To: design team
Subject: kick-off, six-wheeled rocker-bogie rover with arm

The department needs one radio-controlled rover as this year's graduation prototype. It must inspect cluttered floors and dry yards, send back live pictures and fetch small objects. We build one. It must be cheap. We are a student workshop that mostly prints plastic parts. Our largest printer bed is 350 mm square, and there is no money for moulds.

**Size.** At most 900 mm long with the arm stretched out, 700 mm wide in any steering position, 250 mm high with the arm level, and 7 kg. At least 75 mm of clearance under the body.

**Driving.** 0.2 m/s on the flat, and able to climb 20°. All six wheels must stay on the ground when any one stands on a 100 mm block. It must turn on the spot and also move sideways along a wall.

**Arm.** It picks up 0.1 kg from the floor, 75 mm ahead of the front wheels. Objects are 10 to 50 mm wide and at least 40 mm tall. At full stretch it swings 25° to each side. Somebody will drive the arm into a table leg, and that must not break it.

**Loads.** People will lean a hand on the body while it stands: allow 100 N anywhere. Allow 3 g for bumps while driving.

**Power and safety.** It uses an 11.1 V battery pack, charged in place, and runs half an hour of hard work per charge. A button on the outside, a radio command and a lost radio link must each cut all drives.

**Surroundings.** Dry, up to 35 °C. No rain.

**Service.** The battery and all plugs must be reachable from above without taking the running gear off. A wheel with its drive must come off as a unit, because students will burn motors out.

# The design

**Six feet on uneven ground**

I put x forward, y left, z up, with the origin on the floor under the rocker axis. The front steering axis lies 299 mm ahead of it and the bogie pivot 197 mm behind. The bogie's wheels stand 93 mm behind and 187 mm ahead of their pivot. The worst block is one under a middle wheel. The bogie then tilts asin(100/280) = 21° and its pivot rises 33 mm, which tips the rocker 4° the other way. That asks for 25° between them, so I set the bogie's stops at 30° and the rocker's at 20°.

At the 7 kg limit a side carries 34 N. With the weight over the rocker axis, the rear wheel gets the most, 14 N, and a 3 g bump makes that about 41 N. A 100 N hand on a front corner of the body puts about 65 N on one front wheel, so the hand governs the wheels' vertical load.

The body could sit above the running gear or hang between it. The steering servos reach z 199. A body 84 mm deep on top of them would end at 283 mm, over the height limit. So it hangs between the legs, from z 86 to 170.

**Where a leaning hand goes**

The body must be held in pitch by both rockers. A hand at the very tip of the nose, 242 mm out, gives 24 N·m. A bevel differential inside the body would see 12 N·m per side. At a mean radius of 20 mm that is 600 N on a tooth, or 100 MPa on a printed tooth of module 2 and 10 mm width. PETG has about 45 MPa. It would also take the room over the drive board.

I take a crossbar under the roof instead, with a link to a 45 mm lever on each rocker. At the 20° stop the lever's effective length is 42 mm, so each link carries 24/(2 × 0.042) = 290 N. At 140 mm from the pivot that bends the bar with 40 N·m. Its section through the 8.2 mm hole, 20 × 6 mm, has 372 mm³, so the stress is 108 MPa. Plastic is out. The bar is 6061-T6, cut by laser. With the hand at the tail's edge and the rockers level it is 31 N·m.

The legs face the same choice. From the front wheel to the hub is 295 mm, so 65 N gives 19 N·m. A solid printed bar of 25 mm would droop about 15 mm. Aluminium tube of 25 × 1.5 mm droops about 1 mm and sees 37 MPa at its bolt hole. Tubes need only a saw and a drill jig. They slip over printed spigots, with one bolt at each end. The hub's front spigot, 21.8 mm across, sees 19 MPa at its root, so the hub is printed solid on its inner face, with the spigot lying near the layers.

The wheels also try to splay the legs. With the hand at the body's edge one side carries 110 N at y 239, which is 12 N·m at the hub's inner face. A 3 mm shell wall shouldn't bear that, so one aluminium bar of 16 mm crosses the body and takes both rocker screws. Its weakest place, the 12 mm nose round the M8 thread, sees 89 MPa. Each pivot has two 608 bearings with a metal spacer. The printed land between them is 0.4 mm shorter than the spacer, so the screw clamps metal and never loads the balls.

**Wheels that turn under themselves**

Steering four corners would be enough to turn on the spot, but moving sideways needs all six, each through 90°. Skid steering can't do it at all.

A locked wheel turning on the spot scrubs over its 72 mm width at a mean radius of 19 mm: 0.8 × 14 × 0.019 = 0.21 N·m. A standard metal-gear servo stalls at 1 N·m, and I allow a third of that steadily. Its shaft shouldn't carry the rover, so its horn drops into a slot in a turned kingpin that runs in two 6802 bearings.

A 25 mm gearmotor reaches into each wheel. On 20° the wheels need 7 × 9.81 × sin 20° × 0.061/6 = 0.24 N·m each, plus about 0.03 for rolling. The gearbox bears 0.4 steadily, and the driver's current limit holds the peak at 0.8. A third 6802 bearing sits 3.5 mm from the tread's middle, so the wheel's upright load hardly bends the motor's shaft. A one-armed PETG fork joins motor sleeve to kingpin. A 3 g bump, 41 N up with 0.8 × 41 = 33 N sideways at the floor, gives its 11.5 mm thick arm (41 × 38 + 33 × 138)/441 = 14 MPa, and it is printed on its side so that this runs along the layers. The printed wheel carries a glued strip of natural rubber, 2 mm thick.

**An arm that hangs under the nose**

The arm must reach the floor, so its shoulder sits low, at z 77, and the nose's underside rises to 100 to make room. The grip point is 293 mm from the shoulder; the payload alone asks 0.29 N·m there, and with the arm I estimate 0.67. The shoulder servo stalls at 2.6 and gives 0.87 steadily. The elbow has 0.21 N·m from the payload and at most 0.38 × 213/293 = 0.28 from the forearm's own weight, so 0.49 against 0.6. Each joint has a small bearing opposite its servo, so the spline takes little side load.

For yaw I choose a worm gearmotor of 1 N·m, which holds still unpowered. A worm can't be pushed back, so a table leg would break something. A disc spring therefore presses the turret on its spindle, and this clutch slips at 1.3 N·m, about 4 N at the gripper. An angle sensor reads the spindle. After a slip the controller finds zero on the stops.

One servo closes both fingers through 1:1 gears. At its rated 0.33 N·m each hook presses with 2.5 N.

**Making one of it**

For a single rover, printing wins over anything with a tool. PLA would make a stiff and cheap shell, but the sun rules that out, as the heat verdict below says, so every printed part is PETG. The body is 443 mm long and can't fit the bed, so it is six segments glued on laps and flanges. The tray, 287 mm long, fits in one piece. Bearing seats are reamed. Kingpins, barrel nuts and spacers are turned from 6061 bar.

**Current, wires and the stop**

With every drive stalled the battery gives about 21 A, under its 25 A fuse. One relay feeds all drives. Its coil runs through the power switch, the stop button and a transistor held on by the controller, so each of the three stops works alone. The coils of three brake relays lie beside it in the same circuit; on the drives' own supply, a rolling motor's voltage could hold them in. Without current each relay shorts two wheel motors. At full speed that sends about 2 A through a contact for an instant, which a 2 A signal relay bears. The three coils add 0.04 A, under 1% of the draw in hard work. A 6 V, 25 A converter feeds the nine servos.

Leads run along the tubes under tape and enter the body through grommets beside the rocker pivots, where they move least. Each wheel unit unplugs at two couplers.

I glue the shell and fit the axle bar, then lift in the deck with the yaw drive and hang the arm. The pedestal and crossbar follow, then the tray with battery and boards from below, then the rockers and bogies. Four screws open the hatch; the battery lifts straight out once it is unplugged and its two straps are undone, and every board socket lies under the opening.

**Against the brief**

- Length: met, 810 mm, and about 825 with the rear wheels turned.
- Width: met, 612 mm at the worst steering angle.
- Height: met, 199 mm over the servos and about 220 over the wire loops.
- Mass: to be weighed. My first estimate is 5.7 kg; adding up the parts gives nearer 6.4 with light infill, and over 7 if every print were solid. Hubs and forks count as solid above, so the infills have to be set and the sum redone before printing.
- Clearance: met, 83 mm under the tray's screw heads. The arm with its leads and the motor sleeves hang lower, the sleeves at 43 mm.
- Block of 100 mm: met by geometry, 25° of 30. Whether it climbs one unaided is to be tested.
- Speed: met, 0.25 m/s free. Slope: met on torque; grip to be tested.
- Turning on the spot: met, needing 53°. Sideways: to be tested, as it takes the steering servos' full 90°. If a horn sits a little off centre, that wheel uses its other end and runs backwards.
- Arm: lift met; it grips 86 mm ahead of the wheels, with a gap of 2 to 57 mm. The gripper's frame overhangs the jaws, so wide objects must be held within 26 mm of their top. Smooth objects may slip: 2 × 2.5 N needs a friction of 0.2. To be tested.
- Swing: met. Stretched out, the fingers would touch a front wheel at 33° left, but just under 30° if they are open and that wheel is turned by about 70°. So the controller has to stop at 25° there, which leaves over 20 mm.
- Table leg: the clutch covers sideways blows only. Head-on, the wheels' grip can push with 0.8 × 69 = 55 N; the arm and its servos' gears have to be worked out for that, then tested.
- Hand and bumps: met in the sections worked above, with at most 108 MPa where 6061-T6 yields at 240, and 19 of PETG's 45, but missed so far on shell and hatch. PETG is less stiff than PLA, weaker and harder to glue, so their sag and stress under the 100 N hand have to be worked out, and a glued sample loaded, before they are printed. The glued seams are to be tested. For bumps, the kingpin bearings and the wheel motors' shafts are still open, as worked out below.
- Half an hour: to be tested. With every drive at its steady limit, wheels 3 A, servos 4.5, yaw 0.6 and logic 0.6 make 8.7 A. That drains the full 5 Ah in 34 minutes, but only 28 if a fifth is kept back to spare the cells. No work strains every drive throughout, though. Half an hour on four fifths of the pack allows 5 × 0.8/0.5 = 8 A. Wheels, yaw, logic and the arm's three servos take 3 + 0.6 + 0.6 + 1.5 = 5.7 A, and the 2.3 A left let all six steering servos, at 3 A, strain for 23 of the 30 minutes. So the 5 Ah pack stays, and the test has to show the true draw.
- Service: provided for. Stops, pictures and charging: missed until the fuses and the controller with its chips are chosen and laid out on the boards. The stop by radio and on a lost link also needs the controller's program, which is still to be written. All three stops are to be tested before the first drive.
- Heat: about 7 W inside warms the body some 6 K, so 41 °C in the shade: met, as PETG softens above 70. The wheel motors aren't covered: at 0.5 A each makes about 4 W of heat inside a PETG sleeve, which has to be worked out. Parked in the sun, PLA may soften. Yards have sun, so shell and hatch are PETG.
- Cost: not costed; to be priced before ordering.

Some weak spots stay open. Shoulder and elbow have no brake, so a stop lets the arm sink. The department has to be asked whether it may; if not, both joints need brakes. Gear friction alone may not hold the wheels on a slope once power is cut, and a rover that rolls off can hurt someone. That is why the brake relays short each wheel motor whenever the drives are cut: at 1.8 N·m stall that leaves at most a creep of 0.24/1.8 × 43 = 6 rpm on 20°, or 0.04 m/s. They are to be tested on a 20° ramp; to stand still there the rover needs a parking brake, which isn't drawn yet. The kingpin bearings are 7 mm between centres, so a 33 N sideways bump at the floor, with its 41 N upward, puts (33 × 151 + 41 × 8)/7 = 760 N on each. Some makers rate a 6802 at only 800 N static, so a stronger make must be chosen. The same bump tilts the wheel about its single bearing with 2 N·m, which the motor's shaft has to hold. That is up to 320 MPa in its 4 mm of steel, so the wheel needs a second bearing unless a closer sum clears it. The bearings' shields are the only seals.

The model that follows still lacks the boards' fuses and controller. Release waits for them, for the open points above, and for the sums and the glued sample of the PETG shell and hatch.

design.py (build123d, millimetres) builds the pieces and their assembly, and ends with product, the parts list, where each made piece names the folder of its shop programs. Its other words: bodies: what moves as one, the first standing still; joins: how the copies of a body hold; joints: a tree, each at 0 in the pose drawn; stops: copies that meet at the end of a range; loops: pins that close a linkage; couples: gears, screws, belts and cables; rolls: how it runs on the floor; cables: drawn only; order: each copy with the way it comes from, and how far; show: about six seconds of the product at work; along: threaded on before the wire is fixed; yearly: how many are made in a year; spec: the ratings, loads, sizes and flows of such a product; drives: what moves each axis; tools: tool points with their payload. Part 1 of 4:

FILE: design.py
"""Six-wheeled rocker-bogie rover with a gripper arm. x points along the arm, y to the left; the rocker axis lies over the origin."""
import math
from collections import defaultdict
from functools import cache

from build123d import *


# Sized for 100 N of a hand on the body, knocks of 3 g and every drive at its stall or current limit, within 0.6 of the strength along or across the layers; the sums for shell and hatch in PETG are still open.

# Running gear
SIDES = {"left": 1, "right": -1}
STEER_X = {"rear": -290, "middle": -10, "front": 299}
STEER_Y = 231
STEER_POSE = {"rear left": -1, "middle left": -2, "front left": 6, "rear right": 2, "middle right": -7, "front right": -8}
STEER_SWING, ROCKER_SWING, BOGIE_SWING = 90, 20, 30  # each way
WHEEL_D, WHEEL_W, WHEEL_OFFSET = 122, 72, 8  # offset: tread's middle outside the steering axis
GROOVES, GROOVE_W, ZIGZAG, TREAD_T = 18, 2.8, 5, 2
TIE_BAR = 3  # two bars cross each groove, so that the rubber tread is one strip
RIM_T, DISH_T, DISH_D, WINDOWS, WINDOW_D, WINDOW_PCD = 2.7, 3, 38, 6, 16, 90  # the wheel's inside
AXLE_Z = WHEEL_D / 2
ROCKER_Z = 120
BOGIE_X = -197
TUBE_D, TUBE_WALL = 25, 1.5
FRONT_LEG_L, SHORT_LEG_L = 240, 155
SPIGOT_D, SPIGOT_L = 21.8, 22
TUBE_BOLT = 8  # from a tube's end

# Steering unit
HOUSING_TOP, HOUSING_T, HOUSING_R, HOUSING_TAIL, HOUSING_TAIL_W, HOUSING_WELL = 170, 25, 29, 49, 34, 30
BEAM_Z = HOUSING_TOP - HOUSING_T / 2
BEAM_L = STEER_X["middle"] - STEER_X["rear"] - 2 * HOUSING_TAIL
BEAM_X = STEER_X["rear"] + HOUSING_TAIL
FLANGE_D, FLANGE_PCD, STEP_D, STEP = 30, 22, 17, 1  # kingpin, yaw spindle and wheel hub: the flange, and the step for an inner ring
KING_D, HUB_D = 15.01, 14.98  # their journals: the kingpin and the spindle are pressed in (k5), the hub slides in by hand
KING_FLANGE, KING_SPAN, KING_PLAY, KING_L = 4.5, 12, 0.2, 20  # span over both bearings, and end play under the circlip
KING_SLOT_W, KING_SLOT, KING_WELL_D, KING_WELL = 8.5, 6, 6.5, 8  # for the horn and its screw, with 1 to spare under each
KING_SEAT = KING_FLANGE + STEP
KING_GROOVE = KING_SEAT + KING_SPAN + KING_PLAY
KING_Z = HOUSING_TOP - HOUSING_T - KING_SEAT
FORK_W, FORK_REACH, FORK_LEG, FORK_BEND = 20, 56, 16, 26
FORK_UNDER, FORK_TOP, FORK_PAD_D = 71, 82.5, 34  # the arm above the axle; it clears the tread by 10
FOOT_W, FOOT_L, FOOT_T, FOOT_Z, FOOT_KEY = 34, 22, 4, 18, 6
FOOT_SCREWS = [(x, y) for x in (-13.5, 13.5) for y in (-51, -39)]
SLEEVE_D, SLEEVE_WALL = 35, 3
MOTOR_Y, WHEEL_BEARING_Y = -4, 9  # the gearbox's face, and the wheel's bearing near the tread's middle
HUB_Y, HUB_JOURNAL, HUB_FLANGE, HUB_PILOT_D, HUB_PILOT = -0.5, 14.5, 6, 10, 3
HUB_GRUB, WHEEL_BOSS = 4.5, 6
HUB_BARREL = HUB_JOURNAL + STEP
HUB_L = HUB_BARREL + HUB_FLANGE + HUB_PILOT
WHEEL_SEAT = HUB_Y + HUB_BARREL + HUB_FLANGE

# Rocker, bogie and differential
KNEE_Y, LEG_START = 137, 21  # where the legs' axes meet, and where the tubes begin
ROCKER_IN, ROCKER_OUT, ROCKER_H = 129, 160, 32
LEVER, LEVER_W, LEVER_T = 45, 20, 6
DRUM_D, DRUM_IN, DRUM_OUT, DRUM_LEG_Y = 45, 175, 209, 200
CAP_HOLE, CAP_T = 14.6, 7
SADDLE_L, SADDLE_H, SADDLE_LIP, SADDLE_BOLTS, NECK_D = 49, 30, 4, 19, 38
BARREL_L, BARREL_SLOT, SPACER_HOLE = 43, 3.2, 12.2  # the bogie screw's nut inside the beam, its slots for the saddle's bolts, and the way in for its spacer
MOUNT_D, MOUNT_T, MOUNT_SCREWS = 38, 4, 14
LUG_R, LUG_HALF, LUG_H = (14, 18.5), 25, 3.5  # stop lugs: radii, half angle, height
SPACER_D, SPACER_L, SPACER_PLAY, LAND_SHORT = 12, 12.5, 0.8, 0.4  # play in the collar that centres it; the printed land is shorter, so the screw never loads the balls
BAR_D, BAR_NOSE_D, BAR_NOSE, BAR_THREAD, BAR_DRILL = 16, 12, 2.5, 17, 21  # the axle bar
CROSS_X, CROSS_Z, CROSS_W, CROSS_T = -116, 154, 20, 6
CROSS_R, CROSS_SLOT = 3, 52
LINK_Y, LINK_W, LINK_H, LINK_EYE = 140, 10, 8, 16
EYE_SPACER_D, EYE_SPACER_L, BIG_WASHER = 7, 2.2, (4.3, 12, 1)  # under each ball, and ISO 7093 M4 on the lever
CROSS_L = 2 * LINK_Y + LINK_W + 3
LINK_Z = ROCKER_Z + LEVER
LEVER_Y = LINK_Y + LINK_W / 2 + 1
WRAP_W, WRAP_T, WRAP_RISE = 19, 0.3, 2.6  # turns of tape over the leads

# Body
TOP, BELLY, HALF_W, NOSE_X, TAIL_X = 170, 86, 124, 242, -201
END_R, NOSE_RUN, NOSE_DROP, TAIL_EDGE = 300, 98, 58, 12
SEAM_X = (-63, 89)
TAIL_LINE_X, TAIL_LINE_Y = -162, 62
WALL, FLANGE, LAP, CHIN, CHEEK = 3, 8, 8, 100, 40
HATCH_X, HATCH_Y, HATCH_GAP, LEDGE = (-131, 119), 91, 0.3, 7
HATCH_MID = sum(HATCH_X) / 2
HATCH_SCREW_X, HATCH_SCREW_Y = (HATCH_X[0] + 5, HATCH_X[1] - 5), 43.5
HATCH_HOLE_D, HATCH_HOLE_Y, FINGER_HOLE_D, FINGER_HOLE_X = 4.5, 87.5, 17, 112
HATCH_RIB_T, HATCH_RIB_MID, HATCH_RIB_END = 2.5, 18, 5  # each panel's seam ribs: thickness, and depth at the hatch's middle and at their ends
HATCH_RIB_X = (CROSS_X + 13, FINGER_HOLE_X)  # the long rib stops short of the crossbar's screw, and runs into the finger hole
HATCH_PAD_L, HATCH_PAD_W, HATCH_PAD_T = 36, 16, 1.6  # thickens the seam over that screw and round that hole
BRACE_X, BRACE_H, BRACE_RUN = (120, 131), 15, 50  # under the nose's roof, where the finger hole cuts the ledge: its depth at the centre seam, and where it runs out
TAPE_W, TAPE_T = 24, 0.3
LOOMS = {"front": (35, 143), "rear": (-41, 118)}  # x and z of the grommets; the rear one lies well under the link
PANEL_Y, PANEL_Z, STOP_SUNK, STOP_CUP = 55, 124, 19, 62  # the stop button stands 8 proud of the tail, twice its stroke
SWITCH_SUNK, SWITCH_UP, CHARGE_UP, PANEL_T = 4, 12, -14, 2  # power switch and charging socket, in one well
TAIL_TAPE_Z = 128
FLOOR = BELLY + WALL
TRAY_SCREWS = {"tail": [(-191, 7), (-150, 115)], "side": [(-50, 115), (72, 115)]}
DECK_SCREWS = [(105, 115), (185, 115), (231, 7)]
PEDESTAL_D, PEDESTAL_BORE = 32, 22.6
STAY_X, STAY_Z, STAY_W, STAY_T, STAY_SCREW = (-164, -132), 157, 30, 5, (-155, 9)  # where the pedestal hangs from the tail's roof
STAY_KEY_X, STAY_KEY_W, STAY_KEY_H = (-146, -136), 26, 3.6  # passes the links' pull to the roof
BATTERY, BATTERY_X, STRAP_Y, STRAP_W, STRAP_T = (46, 138, 25), -61, 40, 20, 1.5
CONVERTER, CONVERTER_AT = (40, 55, 18), (-118, -72)
RECEIVER, RECEIVER_AT = (26, 47, 15), (-118, 66)
SENDER, SENDER_AT = (36, 22, 7), (160, 78)
CAMERA_AT, CAMERA_W, CAMERA_L, LENS_D, LENS_L = (213, 50, 115), 19, 14, 14, 12
CAMERA_FOOT, CAMERA_SCREWS = (23, CAMERA_W + 6), [(-12.5, -7), (-12.5, 7)]
BOARD_Z, BOARD_T, BOARD_HOLE, BOARD_INSET = 96, 1.6, 3.2, 4
DRIVE_BOARD, DRIVE_BOARD_AT = (112, 110), (26, 22)  # every socket of both boards lies under the hatch's opening
SERVO_BOARD, SERVO_BOARD_AT = (78, 50), (45, -60)
SERVOS = ["rear right", "middle right", "rear left", "middle left", "front left", "front right", "shoulder", "elbow", "grip"]
DRIVE_SOCKETS = {  # kind, place on the board and angle
    **{f"{station} {side}": ("XH2", 18 * k - 6, 50 * s, 90 - 90 * s) for k, station in enumerate(STEER_X) for side, s in SIDES.items()},
    "yaw": ("XH2", 51, 22, -90), "video": ("XH2", 51, 37, -90), "sensor": ("XH3", 51, -39, -90), "signals": ("XH11", 21, -19, 0), "charge": ("XH2", -11, 30.5, 90),
    "receiver": ("XH3", -11, 19.5, 90), "switch": ("XH2", -11, 8.5, 90), "stop": ("XH2", -11, -18, 90), "battery": ("XT60", -46, 42, 0), "converter": ("XT60", -46, -42, 0)}
MOTORS = [f"{station} {side}" for station in STEER_X for side in SIDES] + ["yaw"]
FUSE_AT, FUSE_PEG = (-44.5, 18), 2.4  # the main fuse's holder stands a finger's width from the battery's plug
BRIDGE_AT, BRIDGE_H = (0, -9.5), 1.6  # a motor's driver, behind its socket
RELAY, RELAY_AT = (15, 20, 22), (-44.5, -12)  # feeds all drives; it stands clear of the axle bar
BRAKE, BRAKES_AT = (15, 7.5, 9.4), [(26, y) for y in (-5, 8, 21)]  # each shorts two wheel motors while the drives are cut
SERVO_SOCKETS = {**{name: ("SL3", 7.8 * (k - 4), 3, -90) for k, name in enumerate(SERVOS)}, "signals": ("XH11", 2, 20, 0), "converter": ("XT60", 0, -18.5, 0)}

# Arm
YAW_X, SHOULDER_X, ELBOW_X, GRIP_X, ARM_Z = 147, 160, 240, 428, 77  # yaw and shoulder
YAW_RANGE = (-50, 38)  # as far as nose and front legs let the arm, which lies left of the axis, swing in any pose
YAW_BOSS_D, YAW_PAD_D, YAW_LUG_R, YAW_LUG_HALF = 37, 52, (18, 22), 10  # round the bearings, and the turret's stop lug
SPINDLE_Z, SPINDLE_L, SPINDLE_BORE, SPINDLE_GRUB = CHIN - 1, 24.5, 10, 21.7  # from the flange's underside
STUB_D, STUB_L, STUB_THREAD, STUB_DRILL, CLUTCH_D = 9, 7.5, 11.5, 14, 20  # the turret's pilot, and the inside of the ring on which it slips
WORM_Z, CAGE_T, CAGE_ROOF, CAGE_POSTS = 128, 4, 30.5, [(x, y) for x in (-22, 8) for y in (-24.5, 24.5)]
SENSOR_W, SENSOR_HOLES = 23, [(-8, -8), (8, 8)]
ARM_HOLE_AT, TIE_POST_X, TIE_POST_W, TIE_POST_Z = (147, -64), 116, 8, (113, 118)  # the arm's leads come up through a grommet and are tied to a post
TIE_W, TIE_T, FORK_TIE_Z = 2.5, 1, 42
TURRET_Z = 90.5  # underside of its plate
ARM_PLATE_Y, ARM_PLATE_T, ARM_PLATE_H, ARM_HUB_R = -5, 8, 28, 12
IDLER_Z, IDLER_T, IDLER_W, IDLER_R, IDLER_POST, IDLER_SCREWS = 13.9, 6, 14, 9, (-51, -31), (-46, -36)  # the cheek opposite shoulder and elbow servo, from the horn's middle
IDLER_BOSS, IDLER_FLOOR_D, IDLER_PUNCH_D = 1, 9.8, 6  # the cheek's hub stands toward the link; its floor shuts in the inner ring, and a punch passes it to push the bearing out
DOWEL_L, DOWEL_HOLE, DOWEL_FLOOR = 14, 5.03, 3  # ISO 2338 m6; it slides by hand into the link's reamed hole, and ends short of its floor
BOOM_W, BOOM_H, BOOM_END, TONGUE_END, TONGUE_T = 12, 14, 372, 389, 7.5
TONGUE_SCREWS = (377, 385)
FRAME_TOP, FRAME_T, FRAME_R, FRAME_LOBE, FRAME_SUNK, TONGUE_SUNK, EAR_BOSS = 92, 9, 19, 9, 4, 2, 7.5
MODULE, TEETH, BACKLASH = 1.5, 18, 0.3  # of the pinion and of both fingers
PINION_X, MESH_ANGLE = -19, -30  # the servo's output lies at its rear end, which keeps the gears out of the jaws
PIVOT_Y = MODULE * TEETH / 2
PIVOT_X = PINION_X - MODULE * TEETH * math.cos(math.radians(MESH_ANGLE))
FINGER_L, FINGER_W, FINGER_T, FINGER_ANGLE, KNEE_R, HOOK_L, HOOK_W, HOOK_ANGLE = 65, 8, {1: 9.8, -1: 9.2}, 19, 6, 18, 10, -64
FINGER_Z, FINGER_H, PINION_T, GRIP_CLOSE, GRIP_OPEN = 57, 18.6, 8.4, 14, 10
POST_D, POST_HEAD, JOURNAL_D, JOURNAL_L = 14, 7, 8, 19.2  # the fingers' pivots

# Standard faces
B608, B6802, B685, GE4 = (8, 22, 7), (15, 24, 5), (5, 11, 5), (4, 12, 5)  # bore, outside, width
CLIP_D, CLIP_GROOVE, CLIP_T, CLIP_BACK, CLIP_LUG, CLIP_GAP = 14.3, 1.1, 1, 2.2, 3.6, 3.3  # DIN 471, 15 x 1
CLUTCH_WASHER, DISC, DISC_T, DISC_H = (5.3, 15, 1), (5.2, 10), 0.5, 0.56  # ISO 7093 M5; DIN 2093 A 10, drawn down from a free 0.75 to give 325 N
GE4_RING, GE4_BALL = 3, 8
WASHER_T, GRUB_L = 1.6, 5  # ISO 7089 M8, ISO 4026 M3
SERVO_L, SERVO_W, SERVO_AX, SERVO_UP, SERVO_DOWN = 40.7, 20, 10.2, 10, 26.7  # standard hobby servo, 42.9 to the spline's tip
EARS_L, EARS_T, EAR_HOLE = 54.5, 2.5, 4.4
SERVO_MID = SERVO_AX - SERVO_L / 2
EAR_HOLES = [(SERVO_MID + x * 49.5 / 2, y) for x in (-1, 1) for y in (-5, 5)]
COLLAR_TOP, SPLINE_D, SPLINE_L, HORN_FACE, HORN_HUB, HORN_D, HORN_CUT, HORN_PCD, HORN_GRIP = 12.2, 5.9, 4, 18.2, 8.3, 20, 13, 14, 5.6  # 25-tooth spline and its horns
HORN_RISE = HORN_FACE - EARS_T  # from the face that the ears lie on
HORN_HOLES = [(x * HORN_PCD / 2, y * HORN_PCD / 2) for x, y in ((1, 0), (0, 1), (-1, 0), (0, -1))]
LEAD_AT = (SERVO_AX, 0, 4 - SERVO_DOWN)
MOTOR_D, GEARBOX_L, MOTOR_L, MOTOR_SHAFT, MOTOR_FLAT, MOTOR_OUT, MOTOR_HOLES, MOTOR_TAGS = 25, 25, 56, 4, 3.5, 12.5, 8.5, 8.5  # 25 mm gearmotor
WORM_L, WORM_W, WORM_H, WORM_END, WORM_CAN_D, WORM_CAN_L, WORM_SHAFT, WORM_FLAT, WORM_OUT = 46, 32, 25, 14.5, 24.4, 31, 6, 5.5, 14  # 46 x 32 worm gearmotor
WORM_HOLES, WORM_THREAD = [(x, y) for x in (-25, 8) for y in (-9, 9)], 5
STOP_HOLE, SWITCH_CUT, GROMMET = 16.2, (19.2, 13), (14, 18, 23, 1.5)  # grommet: bore, hole, flange, panel
JACK_D, JACK_L, JACK_TAG = 12, 14, 4.5  # panel socket for a 5.5 x 2.5 barrel plug
COUPLERS = {"Motor": (16, 7.4, 5.8), "Servo": (24, 10.4, 4), "Lead": (16, 9.9, 5.8)}  # plug and socket in a lead, mated: length, width, thickness
CONNECTORS = {"XH2": (2, 2.5, 7.4, 5.8, 7, 10), "XH3": (3, 2.5, 9.9, 5.8, 7, 10), "XH11": (11, 2.5, 29.9, 5.8, 7, 10), "SL3": (3, 2.54, 10.2, 5, 13, 16.5),
              "XT60": (2, 7.2, 15.6, 8.2, 16, 24)}  # JST, Molex, Amass: ways, pitch, length, width, height, height with the plug
POWER_PINS = {"XT60": 4.5}
PRESS = 0.03  # seats are reamed under size; that only centres a ring, which is shut in between its shoulder and the screw or circlip on its shaft
PILOT_22, PILOT_29, PILOT_35, INSERT_HOLE = 1.8, 2.3, 2.8, 4  # for tapping screws 2.2, 2.9 and 3.5, and M3 inserts
CLEAR_3, CLEAR_35, CLEAR_4, CLOSE_4, CLOSE_8 = 3.4, 3.8, 4.5, 4.2, 8.2

BOOM_Y = ARM_PLATE_Y + HORN_RISE
GRIP_Y = BOOM_Y + BOOM_W / 2
PINION_TOP = FRAME_TOP - HORN_RISE
PIVOT_SPAN = 2 * B608[2] + SPACER_L
ROCKER_HEAD = ROCKER_IN + PIVOT_SPAN  # where the pivot screw's head lies
BARREL_FLAT = STEER_Y - DRUM_OUT - SPACER_L
PEDESTAL_H = CROSS_Z - WASHER_T - FLOOR
UP, DOWN, AHEAD, BACK, LEFT, RIGHT = (0, 0, 1), (0, 0, -1), (1, 0, 0), (-1, 0, 0), (0, 1, 0), (0, -1, 0)
CUT, KEEP = Mode.SUBTRACT, Mode.INTERSECT
STANDING = (Align.CENTER, Align.CENTER, Align.MIN)


# ---------------------------------------------------------------- features

def frame(at, way=UP, x=None):
    return Plane(at, x_dir=x, z_dir=way).location


def polar(r, angle):
    return r * math.cos(math.radians(angle)), r * math.sin(math.radians(angle))


def block(x, y, z, mode=Mode.ADD):
    with Locations((sum(x) / 2, sum(y) / 2, sum(z) / 2)):
        Box(abs(x[1] - x[0]), abs(y[1] - y[0]), abs(z[1] - z[0]), mode=mode)


def rod(d, length, at=(0, 0, 0), way=UP, mode=Mode.ADD):
    with Locations(frame(at, way)):
        Cylinder(d / 2, length, align=STANDING, mode=mode)


def bore(d, depth, at=(0, 0, 0), way=DOWN, lead=0):
    """A flat-bottomed hole from at, with a lead-in chamfer or countersink of that size."""
    rod(d, depth, at, way, CUT)
    if lead:
        with Locations(frame(at, way)):
            Cone(d / 2 + lead, d / 2, lead, align=STANDING, mode=CUT)


def countersunk_m3(depth, at, way):
    bore(CLEAR_3, depth, at, way, lead=1.7)  # ISO 10642


def bearing_seats(size, at, way, span, before=0, after=0):
    """Seats for two bearings whose outer faces lie span apart, with a land between them and open bores before and after."""
    at, way = Vector(at), Vector(way)
    bore(size[1] - 2.4, span, at, way)
    bore(size[1] - PRESS, size[2] + before, at - way * before, way, lead=0.5)
    bore(size[1] - PRESS, size[2] + after, at + way * (span + after), -way, lead=0.5)


def pivot_seats(at, way, before=0, after=0):
    """Seats for two 608 bearings: the first stops on its shoulder and the second on the spacer, which a collar in the land holds on the axis."""
    at, way, collar = Vector(at), Vector(way), SPACER_D + SPACER_PLAY
    bore(collar, PIVOT_SPAN, at, way)
    for mouth, inward, depth in ((at - way * before, way, before + B608[2]), (at + way * (PIVOT_SPAN + after), -way, after + B608[2] + LAND_SHORT)):
        bore(B608[1] - PRESS, depth, mouth, inward, lead=0.5)
        bore(collar, SPACER_L / 2, mouth + inward * depth, inward, lead=(B608[1] - 2.4 - collar) / 2)


def stop_arcs(plane, half, grow=0, radii=LUG_R, pair=True):
    """A ring sector, or two opposite ones: the stop lugs, or the pockets that they run in."""
    inner, outer = radii[0] - grow, radii[1] + grow
    with BuildSketch(plane) as arcs:
        with BuildLine():
            CenterArc((0, 0), outer, -half, 2 * half)
            CenterArc((0, 0), inner, -half, 2 * half)
            for a in (-half, half):
                Line(polar(inner, a), polar(outer, a))
        make_face()
        if pair:
            mirror(about=Plane.YZ)
    return arcs.sketch


def leg_plane(start, end):
    """x along a leg, z as upright as it can be."""
    way = (Vector(end) - Vector(start)).normalized()
    return Plane(start, x_dir=way, z_dir=Vector(UP) - way * way.Z)


def spigot(plane, start, collar=0):
    """A tube's seat along the plane's x: a collar that ends at start, the spigot, and the hole for the bolt that squeezes the tube onto it."""
    with Locations(plane.location):
        if collar:
            rod(TUBE_D, collar, (start, 0, 0), BACK)
        rod(SPIGOT_D, SPIGOT_L - 1, (start, 0, 0), AHEAD)
        with Locations(frame((start + SPIGOT_L - 1, 0, 0), AHEAD)):
            Cone(SPIGOT_D / 2, SPIGOT_D / 2 - 1, 1, align=STANDING)
        bore(CLEAR_3, TUBE_D, (start + TUBE_BOLT, 0, TUBE_D / 2))


def servo_seat(depth, pilot):
    """Window and four pilot holes for a servo whose ears lie on z = 0, with its output toward -z."""
    block((SERVO_MID - SERVO_L / 2 - 0.3, SERVO_AX + 0.3), (-SERVO_W / 2 - 0.3, SERVO_W / 2 + 0.3), (-depth, 0), CUT)
    for x, y in EAR_HOLES:
        bore(PILOT_35, pilot, (x, y, 0))


def horn_seat(thick, dowel=False):
    """Holes in a hub that lies on a disc horn at z = 0: the middle one is the pilot over the horn's own screw, and may take the idler's dowel from the far side."""
    bore(6, DOWEL_FLOOR - 1 if dowel else thick, way=UP, lead=0.4)
    if dowel:
        bore(DOWEL_HOLE, thick - DOWEL_FLOOR, (0, 0, thick), lead=0.3)
    for x, y in HORN_HOLES:
        bore(CLEAR_3, thick, (x, y, 0), UP)
        if thick > HORN_GRIP:
            bore(6.2, thick - HORN_GRIP, (x, y, thick))


def idler_post(foot):
    """A post from z = foot, with the channel and the pilot holes for an idler cheek; the joint's horn lies on z = 0."""
    half = IDLER_W / 2 + 0.1
    block(IDLER_POST, (-half - 2.2, half + 2.2), (foot, IDLER_Z + 2))
    block(IDLER_POST, (-half, half), (IDLER_Z, IDLER_Z + 2), CUT)
    for x in IDLER_SCREWS:
        bore(PILOT_29, 9, (x, 0, IDLER_Z))


def gear(first, count):
    """So many involute teeth of 20 degrees, from the angle of the first: the whole wheel, or a sector to its centre."""
    pitch, angles = MODULE * TEETH / 2, [first + k * 360 / TEETH for k in range(count)]
    base, root, tip = pitch * math.cos(math.radians(20)), pitch - 1.25 * MODULE, pitch + MODULE
    involute = lambda r: math.degrees(math.tan(math.acos(base / r)) - math.acos(base / r))
    half = lambda r: math.degrees((math.pi * MODULE - BACKLASH) / 4 / pitch) + involute(pitch) - involute(max(r, base))
    start, gap = max(root, base), 180 / TEETH
    radii = [start + (tip - start) * f for f in (0, 0.15, 0.4, 0.7, 1)]
    with BuildSketch() as wheel:
        with BuildLine():
            for a in angles:
                for side in (-1, 1):
                    Spline(*[polar(r, a + side * half(r)) for r in radii])
                    if start > root:
                        Line(polar(root, a + side * half(root)), polar(start, a + side * half(root)))
                CenterArc((0, 0), tip, a - half(tip), 2 * half(tip))
                if a != angles[-1] or count == TEETH:
                    CenterArc((0, 0), root, a + half(root), 2 * gap - 2 * half(root))
            if count < TEETH:
                Polyline(polar(root, angles[-1] + half(root)), (0, 0), polar(root, angles[0] - half(root)))
        make_face()
    return wheel.sketch


def mirrored(shape):
    with BuildPart() as other:
        mirror(shape, about=Plane.XZ)
    return other.part


def board_holes(size):
    return [(x * (size[0] / 2 - BOARD_INSET), y * (size[1] / 2 - BOARD_INSET)) for x in (-1, 1) for y in (-1, 1)]


KNEE = Vector(0, KNEE_Y, ROCKER_Z)
FRONT_END = Vector(STEER_X["front"] - HOUSING_TAIL, STEER_Y, BEAM_Z)
DRUM_END = Vector(BOGIE_X, DRUM_LEG_Y, BEAM_Z)
NOSE_CENTRE, TAIL_CENTRE = NOSE_X - END_R, TAIL_X + END_R
PANEL_ANGLE = math.degrees(math.asin(PANEL_Y / END_R))


def tail_panel(side, sunk):
    """The face of a panel sunk into the tail; z points out."""
    x, y = polar(1, 180 - side * PANEL_ANGLE)
    return frame((TAIL_CENTRE + x * (END_R - sunk), y * (END_R - sunk), PANEL_Z), (x, y, 0), UP)


# ---------------------------------------------------------------- body

@cache
def end_form(end, inset):
    """The nose or the tail, set in by inset: its side profile, turned about the centre of its arc in plan."""
    run, drop, centre = (NOSE_RUN, NOSE_DROP, NOSE_CENTRE) if end == "nose" else (TAIL_EDGE, TAIL_EDGE, TAIL_CENTRE)
    with BuildPart() as form:
        with BuildSketch(Plane((centre, 0, 0), x_dir=RIGHT, z_dir=BACK)):
            with BuildLine():
                Polyline((END_R - run, TOP - inset), (0, TOP - inset), (0, BELLY - 9), (END_R - inset, BELLY - 9), (END_R - inset, TOP - drop))
                if run == drop:
                    CenterArc((END_R - run, TOP - drop), run - inset, 0, 90)
                else:
                    EllipticalCenterArc((END_R - run, TOP - drop), run - inset, drop - inset, 0, arc_size=90)
            make_face()
        revolve(axis=Axis((centre, 0, 0), UP))
    return form.part


def end_slice(end, inset, x, y, z=(BELLY - 5, TOP + 5)):
    with BuildPart() as piece:
        add(end_form(end, inset))
        block(x, y, z, KEEP)
    return piece.part


def end_skin(end, x, floor):
    """The left half of the nose or tail: a shell, with a flange to glue along the centre seam."""
    wide = (x[0] - 1, x[1] + 1)
    with BuildPart() as skin:
        add(end_slice(end, 0, x, (0, HALF_W), (BELLY, TOP + 5)))
        add(end_slice(end, WALL, wide, (WALL, HALF_W - WALL)), mode=CUT)
        add(end_slice(end, FLANGE, wide, (-1, WALL + 1)), mode=CUT)
        add(end_slice(end, WALL, wide, (-1, WALL + 1), (BELLY - 5, floor + WALL)), mode=CUT)
    return skin.part


def hatch_rim(x, screw_x=None):
    """The part of the hatch's opening and ledge that lies between x[0] and x[1]."""
    block((max(x[0], HATCH_X[0] - 4), min(x[1], HATCH_X[1] + 4)), (0, HATCH_Y + 4), (TOP - 2 * WALL, TOP - 1))
    block((HATCH_X[0] + LEDGE, HATCH_X[1] - LEDGE), (-1, HATCH_Y - LEDGE), (TOP - 20, TOP + 1), CUT)
    if screw_x:
        rod(9, 8, (screw_x, HATCH_SCREW_Y, TOP - 1), DOWN)
        bore(INSERT_HOLE, 7, (screw_x, HATCH_SCREW_Y, TOP - WALL))
    block((HATCH_X[0] - HATCH_GAP, HATCH_X[1] + HATCH_GAP), (-1, HATCH_Y + HATCH_GAP), (TOP - WALL, TOP + 1), CUT)


def floor_bosses(places, z):
    """Blocks on the walls, into which the tray or the deck is screwed from below."""
    for x, y in places:
        block((x - 7.5, x + 8.5) if y < 20 and x > 0 else (x - 7.5, x + 6) if y < 20 else (x - 6, x + 6), (max(y - 7, 0), y + 7), (z, z + 13))
        bore(PILOT_29, 11.5, (x, y, z), UP)


@cache
def tail_half():
    x = (TAIL_X - 1, SEAM_X[0])
    with BuildPart() as tail:
        add(end_skin("tail", x, BELLY))
        hatch_rim(x, HATCH_SCREW_X[0])
        floor_bosses(TRAY_SCREWS["tail"], FLOOR)
        block(STAY_X, (0, STAY_W / 2 + 2), (STAY_Z, TOP - 1))  # seat of the pedestal
        block((STAY_KEY_X[0] - 0.15, STAY_KEY_X[1] + 0.15), (-1, STAY_KEY_W / 2 + 0.4), (STAY_Z, STAY_Z + STAY_KEY_H + 0.6), CUT)
        bore(PILOT_35, 9.5, (*STAY_SCREW, STAY_Z), UP)
        block((CROSS_X - CROSS_SLOT / 2, CROSS_X + CROSS_SLOT / 2), (HALF_W - WALL - 1, HALF_W + 1), (CROSS_Z - 1, CROSS_Z + CROSS_T + 1), CUT)  # the crossbar's slot
        block((TAIL_LINE_X - 0.5, TAIL_LINE_X + 0.5), (TAPE_W / 2, TAIL_LINE_Y), (TOP - 0.5, TOP + 1), CUT)
    return tail.part


def make_tail_left():
    with BuildPart() as tail:
        add(tail_half())
        with Locations(tail_panel(1, SWITCH_SUNK)):  # well of the power switch and the charging socket
            block((CHARGE_UP - 14, SWITCH_UP + 17), (-14, 14), (-PANEL_T, 2))
            block((CHARGE_UP - 11, SWITCH_UP + 14), (-11, 11), (0, 10), CUT)
            block((SWITCH_UP - SWITCH_CUT[0] / 2, SWITCH_UP + SWITCH_CUT[0] / 2), (-SWITCH_CUT[1] / 2, SWITCH_CUT[1] / 2), (-PANEL_T, 0), CUT)
            bore(JACK_D + 0.2, PANEL_T, (CHARGE_UP, 0, 0))
    return tail.part


def make_tail_right():
    with BuildPart() as tail:
        mirror(tail_half(), about=Plane.XZ)
        with Locations(tail_panel(-1, STOP_SUNK)):  # cup of the stop button
            rod(STOP_CUP + 5, STOP_SUNK + WALL - 2.4, (0, 0, -WALL))
            bore(STOP_CUP, STOP_SUNK + 1, way=UP)
            bore(STOP_HOLE, WALL)
    return tail.part


@cache
def make_side_left():
    inner = HALF_W - WALL
    with BuildPart() as side:
        block(SEAM_X, (inner, HALF_W), (BELLY, TOP))
        block(SEAM_X, (HATCH_Y, HALF_W), (TOP - WALL, TOP))
        hatch_rim(SEAM_X)
        bore(HATCH_HOLE_D, 2 * WALL, (HATCH_MID, HATCH_HOLE_Y, TOP))
        for x, way in zip(SEAM_X, (-1, 1)):  # laps under tail and nose
            for reach, play in ((x - way * LAP, 0), (x + way * LAP, 0.1)):
                block((x, reach), (inner - 2, inner - play), (CHIN + 17, TOP - WALL - play))
                block((x, reach), (HATCH_Y + 5, inner - play), (TOP - WALL - 2, TOP - WALL - play))
        floor_bosses(TRAY_SCREWS["side"], FLOOR)
        rod(44, 9, (0, inner, ROCKER_Z), RIGHT)  # pad round the axle bar
        block((-2, 2), (inner - 9, inner), (ROCKER_Z + 20, TOP - WALL))
        bore(BAR_D + 0.2, 13, (0, HALF_W, ROCKER_Z), RIGHT, lead=0.5)
        for way in (-1, 1):
            bore(INSERT_HOLE, 8, (0, HALF_W, ROCKER_Z + way * MOUNT_SCREWS), RIGHT)
        for x, z in LOOMS.values():
            bore(GROMMET[1], WALL, (x, HALF_W, z), RIGHT)
            bore(GROMMET[2] + 2, WALL - GROMMET[3], (x, inner, z), LEFT)
    return side.part


def make_side_right():
    return mirrored(make_side_left())


@cache
def nose_half():
    x = (SEAM_X[1], NOSE_X + 1)
    with BuildPart() as nose:
        add(end_skin("nose", x, CHIN))
        with BuildSketch(Plane.XZ):  # the chin rises to leave room for the arm
            Polygon((x[0] + 4, BELLY), (x[0] + 4, BELLY - 1), (x[1], BELLY - 1), (x[1], CHIN), (x[0] + CHEEK, CHIN), align=None)
        extrude(amount=HALF_W + 1, both=True, mode=CUT)
        hatch_rim(x, HATCH_SCREW_X[1])
        bore(FINGER_HOLE_D - 3, 12, (FINGER_HOLE_X, 0, TOP))
        with BuildSketch(Plane.YZ.offset(BRACE_X[0])):  # the brace, glued to its twin over its whole end
            Polygon((0, TOP - BRACE_H), (WALL, TOP - BRACE_H), (BRACE_RUN, TOP - WALL), (0, TOP - WALL), align=None)
        extrude(amount=BRACE_X[1] - BRACE_X[0], dir=AHEAD)
        floor_bosses(DECK_SCREWS, CHIN + WALL)
    return nose.part


def make_nose_left():
    with BuildPart() as nose:
        add(nose_half())
        bore(LENS_D + 4, 20, (CAMERA_AT[0] + 10, *CAMERA_AT[1:]), AHEAD)  # the camera's window
    return nose.part


def make_nose_right():
    return mirrored(nose_half())


@cache
def hatch_panel(k):
    """The left rear (0) or left front (1) quarter of the hatch, with ribs to glue along its two seams; they are deepest where they cross."""
    way, under, inset = 2 * k - 1, TOP - WALL, LEDGE + 0.5
    with BuildPart() as panel:
        block((HATCH_MID, HATCH_X[k]), (0, HATCH_Y), (under, TOP))
        chamfer(panel.faces().sort_by(Axis.Z)[-1].edges(), 0.4)
        for seam, middle, end, inward in ((Plane.YZ.offset(HATCH_MID), 0, HATCH_Y - inset, (way, 0, 0)), (Plane.XZ, HATCH_MID, HATCH_RIB_X[k], LEFT)):
            with BuildSketch(seam):
                Polygon((middle, under), (end, under), (end, under - HATCH_RIB_END), (middle, under - HATCH_RIB_MID), align=None)
            extrude(amount=HATCH_RIB_T, dir=inward)
        block([HATCH_X[k] - way * x for x in (inset, inset + HATCH_PAD_L)], (0, HATCH_PAD_W), (under - HATCH_PAD_T, under))
        countersunk_m3(WALL, (HATCH_SCREW_X[k], HATCH_SCREW_Y, TOP), DOWN)
        bore(HATCH_HOLE_D, WALL, (HATCH_MID, HATCH_HOLE_Y, TOP))
        if k:
            bore(FINGER_HOLE_D, WALL + HATCH_RIB_MID, (FINGER_HOLE_X, 0, TOP))
            block((FINGER_HOLE_X, HATCH_X[1]), (0, 6.2), (under, TOP), CUT)  # a blunt tip where the hole breaks out
    return panel.part


def make_hatch_rear_left():
    return hatch_panel(0)


def make_hatch_rear_right():
    return mirrored(hatch_panel(0))


def make_hatch_front_left():
    return hatch_panel(1)


def make_hatch_front_right():
    return mirrored(hatch_panel(1))


def floor_plate(end, x, z):
    return end_slice(end, WALL + 0.3, x, (WALL + 0.3 - HALF_W, HALF_W - WALL - 0.3), (z, z + WALL))


def both_sides(places):
    return [(x, side * y) for x, y in places for side in (1, -1)]


def tape_seat(size, at, z):
    """A low rim that locates a module on its foam tape."""
    with Locations((*at, z)):
        Box(size[0] + 4.6, size[1] + 4.6, 2, align=STANDING)
        Box(size[0] + 0.6, size[1] + 0.6, 2, align=STANDING, mode=CUT)


BOARD_SCREWS = [(at[0] + x, at[1] + y) for size, at in ((DRIVE_BOARD, DRIVE_BOARD_AT), (SERVO_BOARD, SERVO_BOARD_AT)) for x, y in board_holes(size)]


def make_tray():
    front = SEAM_X[1]
    with BuildPart() as tray:
        add(floor_plate("tail", (TAIL_X, front), BELLY))
        block((front - WALL, front), (WALL + 0.3 - HALF_W, HALF_W - WALL - 0.3), (FLOOR, CHIN))  # closes the step up to the deck
        for x in (-150, -90, -8):
            block((x - 1.2, x + 1.2), (-106, 106), (FLOOR, FLOOR + 4))
        for y in (-107, 107):
            block((-151.2, front - 1), (y - 1, y + 1), (FLOOR, FLOOR + 4))
        for size, at in ((BATTERY, (BATTERY_X, 0)), (CONVERTER, CONVERTER_AT), (RECEIVER, RECEIVER_AT)):
            tape_seat(size, at, FLOOR)
        for y in (-STRAP_Y, STRAP_Y):
            for way in (-1, 1):
                x = BATTERY_X + way * BATTERY[0] / 2
                block((x - way * 0.2, x + way * 2.6), (y - STRAP_W / 2 - 1, y + STRAP_W / 2 + 1), (BELLY, FLOOR + 2), CUT)
        for x, y in BOARD_SCREWS:
            rod(7, BOARD_Z - FLOOR, (x, y, FLOOR))
            bore(PILOT_29, 8.6, (x, y, BOARD_Z))
        rod(PEDESTAL_BORE - 0.4, 4, (CROSS_X, 0, FLOOR))  # steadies the pedestal's foot, and lets the tray drop without it
        with Locations((CROSS_X, 0, FLOOR + 4)):
            Cone(PEDESTAL_BORE / 2 - 0.2, PEDESTAL_BORE / 2 - 1.2, 1, align=STANDING)
        bore(16, 8, (CROSS_X, 0, BELLY), UP)
        for x, y in both_sides(TRAY_SCREWS["tail"] + TRAY_SCREWS["side"]):
            bore(CLEAR_3, WALL, (x, y, BELLY), UP)
    return tray.part


def make_pedestal():
    back, front = (x - CROSS_X for x in STAY_X)
    seat, ear = STAY_Z - FLOOR, STAY_Z - FLOOR - STAY_T
    with BuildPart() as pedestal:
        rod(PEDESTAL_D, PEDESTAL_H)
        with BuildSketch(Plane.XZ):  # the stay
            Polygon((0, PEDESTAL_H), (front, PEDESTAL_H), (front, seat), (back, seat), (back, ear), (2 * front, ear), (0, ear + 2 * front), align=None)
        extrude(amount=STAY_W / 2, both=True)
        block([x - CROSS_X for x in STAY_KEY_X], (-STAY_KEY_W / 2, STAY_KEY_W / 2), (seat, seat + STAY_KEY_H))
        chamfer(pedestal.edges().group_by(Axis.Z)[-1], 0.6)
        bore(PEDESTAL_BORE, PEDESTAL_H - PIVOT_SPAN - 1, way=UP, lead=0.5)
        pivot_seats((0, 0, PEDESTAL_H), DOWN, after=1)
        for x, y in both_sides([STAY_SCREW]):
            bore(CLEAR_35, STAY_T, (x - CROSS_X, y, seat))
    return pedestal.part


def make_deck():
    top, seat, (cx, cy, _) = CHIN + WALL, SPINDLE_Z + KING_SEAT, CAMERA_AT
    with BuildPart() as deck:
        add(floor_plate("nose", (SEAM_X[1] - WALL, NOSE_X), CHIN))
        for x in (YAW_X - 22, YAW_X + 38):
            block((x - 1.5, x + 1.5), (-106, 106), (top, top + 8))
        block((YAW_X - 50, YAW_X + 72), (-1.5, 1.5), (top, top + 8))
        with Locations((YAW_X, 0, 0)):
            rod(YAW_PAD_D, 2 * WALL, (0, 0, CHIN))
            rod(YAW_BOSS_D, seat + KING_SPAN - CHIN, (0, 0, CHIN))
            bore(FLANGE_D + 1, seat - CHIN, (0, 0, CHIN), UP, lead=0.4)
            bearing_seats(B6802, (0, 0, seat), UP, KING_SPAN)
            for x, y in CAGE_POSTS:
                rod(9, WORM_Z - CAGE_T - top, (x, y, top))
                bore(PILOT_29, 11.5, (x, y, WORM_Z - CAGE_T))
        extrude(stop_arcs(Plane((YAW_X, 0, CHIN), x_dir=polar(-1, sum(YAW_RANGE) / 2)), (YAW_RANGE[1] - YAW_RANGE[0]) / 2 + YAW_LUG_HALF, 0.5, YAW_LUG_R, pair=False), amount=LUG_H, mode=CUT)
        tape_seat(CAMERA_FOOT, (cx + 6 - CAMERA_FOOT[0] / 2, cy), top)
        for x, y in CAMERA_SCREWS:
            bore(CLEAR_3, WALL, (cx + x, cy + y, CHIN), UP)
        tape_seat(SENDER, SENDER_AT, top)
        bore(GROMMET[1], WALL, (*ARM_HOLE_AT, top))
        bore(GROMMET[2] + 2, WALL - GROMMET[3], (*ARM_HOLE_AT, top))
        with Locations((TIE_POST_X, ARM_HOLE_AT[1], 0)):
            block((-4, 4), (-TIE_POST_W / 2, TIE_POST_W / 2), (top, TIE_POST_Z[1]))
            block((-1.8, 1.8), (-TIE_POST_W / 2, TIE_POST_W / 2), (TIE_POST_Z[0] - 2.2, TIE_POST_Z[0]), CUT)
        for x, y in both_sides(DECK_SCREWS):
            bore(CLEAR_3, WALL, (x, y, CHIN), UP)
    return deck.part


def make_camera_bracket():
    foot, half = CHIN + WALL - CAMERA_AT[2], CAMERA_FOOT[1] / 2
    with BuildPart() as bracket:
        block((-6, 6), (-half, half), (foot, 6))
        fillet(bracket.edges().filter_by(Axis.Y).group_by(Axis.Z)[-1], 4)
        block((6 - CAMERA_FOOT[0], 0), (-half, half), (foot, foot + 9))
        block((-CAMERA_L / 2 - 1, 6), (-CAMERA_W / 2 - 0.1, CAMERA_W / 2 + 0.1), (-CAMERA_W / 2 - 0.5, 6), CUT)
        bore(2.4, 2 * half, (0, -half, 0), LEFT)
        for x, y in CAMERA_SCREWS:
            bore(PILOT_29, 9, (x, y, foot), UP)
    return bracket.part


def make_motor_cage():  # the yaw motor slides in from behind, and the angle sensor lies on the roof
    x, half = (WORM_END - WORM_L, WORM_END), WORM_W / 2 + 0.3
    with BuildPart() as cage:
        block(x, (-29, 29), (-CAGE_T, 0))
        block((-WORM_END, WORM_END), (-half - 3, half + 3), (0, CAGE_ROOF))
        block(x, (-half, half), (0, WORM_H + 0.3), CUT)
        block((x[0], 0), (-5.3, 5.3), (-CAGE_T, 0), CUT)
        bore(11, CAGE_T)
        bore(10, 6, (0, 0, CAGE_ROOF))
        for place in WORM_HOLES:
            countersunk_m3(CAGE_T, (*place, -CAGE_T), UP)
        for place in CAGE_POSTS:
            bore(CLEAR_3, CAGE_T, (*place, 0))
        for place in SENSOR_HOLES:
            bore(PILOT_22, 6, (*place, CAGE_ROOF))
    return cage.part


def bare_board(size, sockets, peg=None):
    with BuildPart() as board:
        with BuildSketch():
            Rectangle(*size)
            with Locations(*board_holes(size)):
                Circle(BOARD_HOLE / 2, mode=CUT)
            if peg:
                with Locations(peg):
                    Circle(FUSE_PEG / 2, mode=CUT)
            for kind, x, y, angle in sockets.values():
                if kind in POWER_PINS:
                    with Locations(Location((x, y), angle)), GridLocations(CONNECTORS[kind][1], 0, 2, 1):
                        Circle(POWER_PINS[kind] / 2, mode=CUT)
        extrude(amount=BOARD_T)
    return board.part


def make_drive_board():
    return bare_board(DRIVE_BOARD, DRIVE_SOCKETS, FUSE_AT)


def make_servo_board():
    return bare_board(SERVO_BOARD, SERVO_SOCKETS)


# ---------------------------------------------------------------- rockers, bogies, differential

def make_axle_bar():
    with BuildPart() as bar:
        rod(BAR_D, 2 * (ROCKER_IN - BAR_NOSE), (0, 0, BAR_NOSE - ROCKER_IN))
        rod(BAR_NOSE_D, 2 * ROCKER_IN, (0, 0, -ROCKER_IN))
        chamfer([e for k in (0, -1) for e in bar.edges().filter_by(GeomType.CIRCLE).group_by(Axis.Z)[k]], 0.3)
        chamfer(bar.edges().filter_by(GeomType.CIRCLE).group_by(SortBy.RADIUS)[-1], 0.5)
        for way in (-1, 1):
            bore(8, BAR_THREAD, (0, 0, way * ROCKER_IN), (0, 0, -way))
            bore(6.8, BAR_DRILL, (0, 0, way * ROCKER_IN), (0, 0, -way))
    return bar.part


def make_rocker_mount():
    with BuildPart() as mount:
        rod(MOUNT_D, MOUNT_T)
        extrude(stop_arcs(Plane.XY.offset(MOUNT_T), LUG_HALF), amount=LUG_H + 1)
        bore(BAR_D + 0.2, ROCKER_IN - BAR_NOSE - HALF_W + 0.1, way=UP, lead=0.4)
        bore(BAR_NOSE_D + 0.4, MOUNT_T, way=UP)
        for way in (-1, 1):
            countersunk_m3(MOUNT_T, (0, way * MOUNT_SCREWS, MOUNT_T), DOWN)
    return mount.part


def sleeve(inside, outside, length):
    with BuildPart() as spacer:
        rod(outside, length)
        chamfer(spacer.edges().filter_by(GeomType.CIRCLE), 0.3)
        bore(inside, length, way=UP)
    return spacer.part


def make_bearing_spacer():
    return sleeve(CLOSE_8, SPACER_D, SPACER_L)


def make_eye_spacer():
    return sleeve(CLOSE_4, EYE_SPACER_D, EYE_SPACER_L)


@cache
def make_rocker_hub_left():
    drop = Vector(0, 0, ROCKER_Z)
    legs = [leg_plane(KNEE - drop, end - drop) for end in (FRONT_END, DRUM_END)]
    with BuildPart() as hub:
        block((-40, 40), (ROCKER_IN, ROCKER_OUT), (-ROCKER_H / 2, ROCKER_H / 2))
        for leg in legs:  # the tubes butt square against its two flanks
            split(bisect_by=Plane(leg.origin + leg.x_dir * LEG_START, z_dir=leg.x_dir), keep=Keep.BOTTOM)
        fillet([e for e in hub.edges() if abs(e.center().Z) > ROCKER_H / 2 - 0.1 and ROCKER_IN + 1 < e.center().Y < ROCKER_OUT - 1], 2)
        with BuildSketch(Plane.XZ.offset(-LEVER_Y)):
            with Locations((0, LEVER)):
                Circle(LEVER_W / 2)
            Rectangle(LEVER_W, LEVER, align=(Align.CENTER, Align.MIN))
        extrude(amount=-LEVER_T)
        with BuildSketch(Plane.YZ):  # the lever's gusset
            Polygon((LEVER_Y, 0), (ROCKER_OUT, 0), (ROCKER_OUT, ROCKER_H / 2), (LEVER_Y + LEVER_T, LEVER - 8), (LEVER_Y, LEVER - 8), align=None)
        extrude(amount=LEVER_W / 2, both=True)
        for leg in legs:
            spigot(leg, LEG_START)
        pivot_seats((0, ROCKER_HEAD, 0), RIGHT, before=ROCKER_OUT - ROCKER_HEAD)
        extrude(stop_arcs(Plane.XZ.offset(-ROCKER_IN), ROCKER_SWING + LUG_HALF, 0.5), amount=-LUG_H - 0.5, mode=CUT)
        bore(CLOSE_4, LEVER_T, (0, LEVER_Y, LEVER), LEFT)
        bore(BIG_WASHER[1] + 0.4, BIG_WASHER[2], (0, LEVER_Y, LEVER), LEFT)
    return hub.part


def make_rocker_hub_right():
    return mirrored(make_rocker_hub_left())


def tube(length, bolts=()):
    with BuildPart() as leg:
        rod(TUBE_D, length, way=AHEAD)
        bore(TUBE_D - 2 * TUBE_WALL, length, way=AHEAD)
        for x in (TUBE_BOLT, *bolts, length - TUBE_BOLT):
            bore(CLEAR_3, TUBE_D, (x, 0, TUBE_D / 2))
    return leg.part


BEAM_PIVOT = BOGIE_X - BEAM_X
BEAM_BOLTS = [BEAM_PIVOT + way * SADDLE_BOLTS for way in (-1, 1)]


def make_front_leg():
    return tube(FRONT_LEG_L)


def make_short_leg():
    return tube(SHORT_LEG_L)


def make_bogie_beam():
    with BuildPart() as beam:
        add(tube(BEAM_L, BEAM_BOLTS))
        bore(SPACER_HOLE, TUBE_D / 2, (BEAM_PIVOT, 0, 0), RIGHT)
    return beam.part


@cache
def make_drum_left():
    centre, collar = Vector(BOGIE_X, 0, BEAM_Z), (DRUM_END - KNEE).length - LEG_START - SHORT_LEG_L
    with BuildPart() as drum:
        rod(DRUM_D, DRUM_OUT - DRUM_IN, (0, DRUM_IN, 0), LEFT)
        chamfer(drum.edges().filter_by(GeomType.CIRCLE), 0.8)
        spigot(leg_plane(DRUM_END - centre, KNEE - centre), collar, collar - 15)
        pivot_seats((0, DRUM_OUT, 0), RIGHT, after=DRUM_OUT - DRUM_IN - PIVOT_SPAN)
        extrude(stop_arcs(Plane.XZ.offset(-DRUM_OUT), BOGIE_SWING + LUG_HALF, 0.5), amount=LUG_H + 0.5, mode=CUT)
    return drum.part


def make_drum_right():
    return mirrored(make_drum_left())


def make_drum_cap():
    with BuildPart() as cap:
        rod(B608[1] - 0.2, CAP_T)
        chamfer(cap.edges().group_by(Axis.Z)[-1], 0.5)
        bore(CAP_HOLE, CAP_T, way=UP)
    return cap.part


def make_saddle():
    """It carries the bogie's stops only: the pivot's spacer passes through it and bears on the barrel nut."""
    seat, face = TUBE_D + 0.2, DRUM_OUT + 1 - STEER_Y
    with BuildPart() as saddle:
        block((-SADDLE_L / 2, SADDLE_L / 2), (-SADDLE_H / 2, SADDLE_LIP), (-SADDLE_H / 2, SADDLE_H / 2))
        fillet(saddle.edges().filter_by(Axis.X).group_by(Axis.Y)[0], 12)
        rod(NECK_D, 12, (0, face, 0), LEFT)
        extrude(stop_arcs(Plane.XZ.offset(-face), LUG_HALF), amount=LUG_H + 1)
        bore(seat, SADDLE_L, (-SADDLE_L / 2, 0, 0), AHEAD)
        block((-SADDLE_L, SADDLE_L), (0, SADDLE_LIP), (-seat / 2, seat / 2), CUT)
        bore(SPACER_D + 0.4, 12, (0, face, 0), LEFT, lead=0.4)
        for way in (-1, 1):
            bore(CLEAR_3, SADDLE_H, (way * SADDLE_BOLTS, 0, SADDLE_H / 2))
    return saddle.part

def make_barrel_nut():
    with BuildPart() as nut:
        Cylinder(SPIGOT_D / 2, BARREL_L)
        chamfer(nut.edges().group_by(Axis.Z)[-1], 1)
        block((BARREL_FLAT, SPIGOT_D), (-SPIGOT_D, SPIGOT_D), (-BARREL_L, BARREL_L), CUT)  # the spacer bears here
        bore(8, SPIGOT_D, (BARREL_FLAT, 0, 0), BACK)
        for way in (-1, 1):  # the saddle's two bolts stop it, clock it and take the bogie's camber moment
            block((-BARREL_SLOT / 2, BARREL_SLOT / 2), (-SPIGOT_D, SPIGOT_D), (way * (SADDLE_BOLTS - BARREL_SLOT / 2), way * BARREL_L), CUT)
    return nut.part


def make_crossbar():  # aluminium under its pale paint, as a hand on the body bends it with 31 N m
    with BuildPart() as bar:
        with BuildSketch():
            RectangleRounded(CROSS_W, CROSS_L, CROSS_R)
            Circle(CLOSE_8 / 2, mode=CUT)
            with Locations((0, LINK_Y), (0, -LINK_Y)):
                Circle(CLOSE_4 / 2, mode=CUT)
        extrude(amount=CROSS_T)
    return bar.part


LINK_SEATS = [((CROSS_X, 0, LINK_H / 2), DOWN, LINK_H - EYE_SPACER_L), ((0, -LINK_W / 2, 0), LEFT, LINK_W - EYE_SPACER_L)]  # mouth, way, depth


@cache
def make_link_left():
    with BuildPart() as link:
        block((CROSS_X, 0), (-LINK_W / 2, LINK_W / 2), (-LINK_H / 2, LINK_H / 2))
        rod(LINK_EYE, LINK_H, (CROSS_X, 0, -LINK_H / 2))
        rod(LINK_EYE, LINK_W, (0, -LINK_W / 2, 0), LEFT)
        for at, way, depth in LINK_SEATS:  # GE4 spherical bearings; the shoulder lies under the ring, so the link can't come off
            bore(GE4[1] - PRESS, depth, at, way, lead=0.3)
            bore(GE4[1] - 2, LINK_W, at, way)
    return link.part


def make_link_right():
    return mirrored(make_link_left())


# ---------------------------------------------------------------- steering units and wheels

FLANGE_HOLES = [polar(FLANGE_PCD / 2, a) for a in (45, 135, 225, 315)]


def teardrop(inset):
    r, tail, half = HOUSING_R - inset, HOUSING_TAIL - inset, HOUSING_TAIL_W / 2 - inset
    touch = math.degrees(math.atan2(half, -tail) - math.acos(r / math.hypot(tail, half)))
    with BuildSketch() as outline:
        with BuildLine():
            CenterArc((0, 0), r, -touch, 2 * touch)
            Polyline(polar(r, touch), (-tail, half), (-tail, -half), polar(r, -touch))
        make_face()
    return outline.sketch


def steering_housing(leg, collar):
    with BuildPart() as housing:
        extrude(teardrop(0), amount=-HOUSING_T)
        fillet(housing.edges().filter_by(Axis.Z).group_by(Axis.X)[0], 3)
        chamfer([e for k in (0, -1) for e in housing.faces().sort_by(Axis.Z)[k].edges()], 0.5)
        spigot(leg, collar, collar + 6 if collar else 0)
        block((-70, -40), (-30, 30), (0, 5), CUT)
        with BuildSketch():  # the seam round the servo's plate
            add(teardrop(3))
            add(teardrop(3.8), mode=CUT)
            with Locations((-18, 0)):
                Rectangle(60, 60, align=(Align.MIN, Align.CENTER), mode=CUT)
        extrude(amount=-0.4, mode=CUT)
        with BuildSketch():  # the well round the servo's output, cut short of the ear's screws
            Circle(HOUSING_WELL / 2)
            with Locations((SERVO_AX + 0.3, 0)):
                Rectangle(10, HOUSING_WELL, align=(Align.MIN, Align.CENTER), mode=CUT)
        extrude(amount=-10, mode=CUT)
        servo_seat(10, 12)
        bore(B6802[1] + 0.2, HOUSING_T - KING_SPAN)
        bearing_seats(B6802, (0, 0, -HOUSING_T), UP, KING_SPAN)
    return housing.part


def make_steering_housing():
    return steering_housing(Plane((-HOUSING_TAIL, 0, -HOUSING_T / 2), x_dir=BACK, z_dir=UP), 0)


@cache
def make_front_housing_left():
    origin = Vector(STEER_X["front"], STEER_Y, HOUSING_TOP)
    return steering_housing(leg_plane(FRONT_END - origin, KNEE - origin), (FRONT_END - KNEE).length - LEG_START - FRONT_LEG_L)


def make_front_housing_right():
    return mirrored(make_front_housing_left())


def kingpin_blank(length):
    """A flange on z = 0, a step that bears on the lower inner ring, the journal for two 6802 bearings, and the circlip's groove."""
    with BuildPart() as pin:
        rod(FLANGE_D, KING_FLANGE)
        rod(STEP_D, KING_SEAT)
        rod(KING_D, length)
        chamfer(pin.edges().group_by(Axis.Z)[-1], 0.3)
        with BuildSketch(Plane.XY.offset(KING_GROOVE)):
            Circle(STEP_D / 2)
            Circle(CLIP_D / 2, mode=CUT)
        extrude(amount=CLIP_GROOVE, mode=CUT)
    return pin.part


def make_kingpin():
    with BuildPart() as pin:
        add(kingpin_blank(KING_L))
        block((-STEP_D, STEP_D), (-KING_SLOT_W / 2, KING_SLOT_W / 2), (KING_L - KING_SLOT, KING_L), CUT)  # takes the servo's horn
        bore(KING_WELL_D, KING_WELL, (0, 0, KING_L))
        for x, y in FLANGE_HOLES:
            bore(3, KING_FLANGE, (x, y, 0), UP)
    return pin.part


def make_yaw_spindle():
    with BuildPart() as spindle:
        add(kingpin_blank(SPINDLE_L))
        rod(STUB_D, STUB_L, way=DOWN)
        chamfer(spindle.edges().group_by(Axis.Z)[0], 0.5)
        bore(5, STUB_THREAD, (0, 0, -STUB_L), UP)
        bore(4.2, STUB_DRILL, (0, 0, -STUB_L), UP)
        bore(WORM_SHAFT + 0.03, SPINDLE_BORE, (0, 0, SPINDLE_L), lead=0.3)
        bore(3, STEP_D / 2, (0, 0, SPINDLE_GRUB), AHEAD)
    return spindle.part
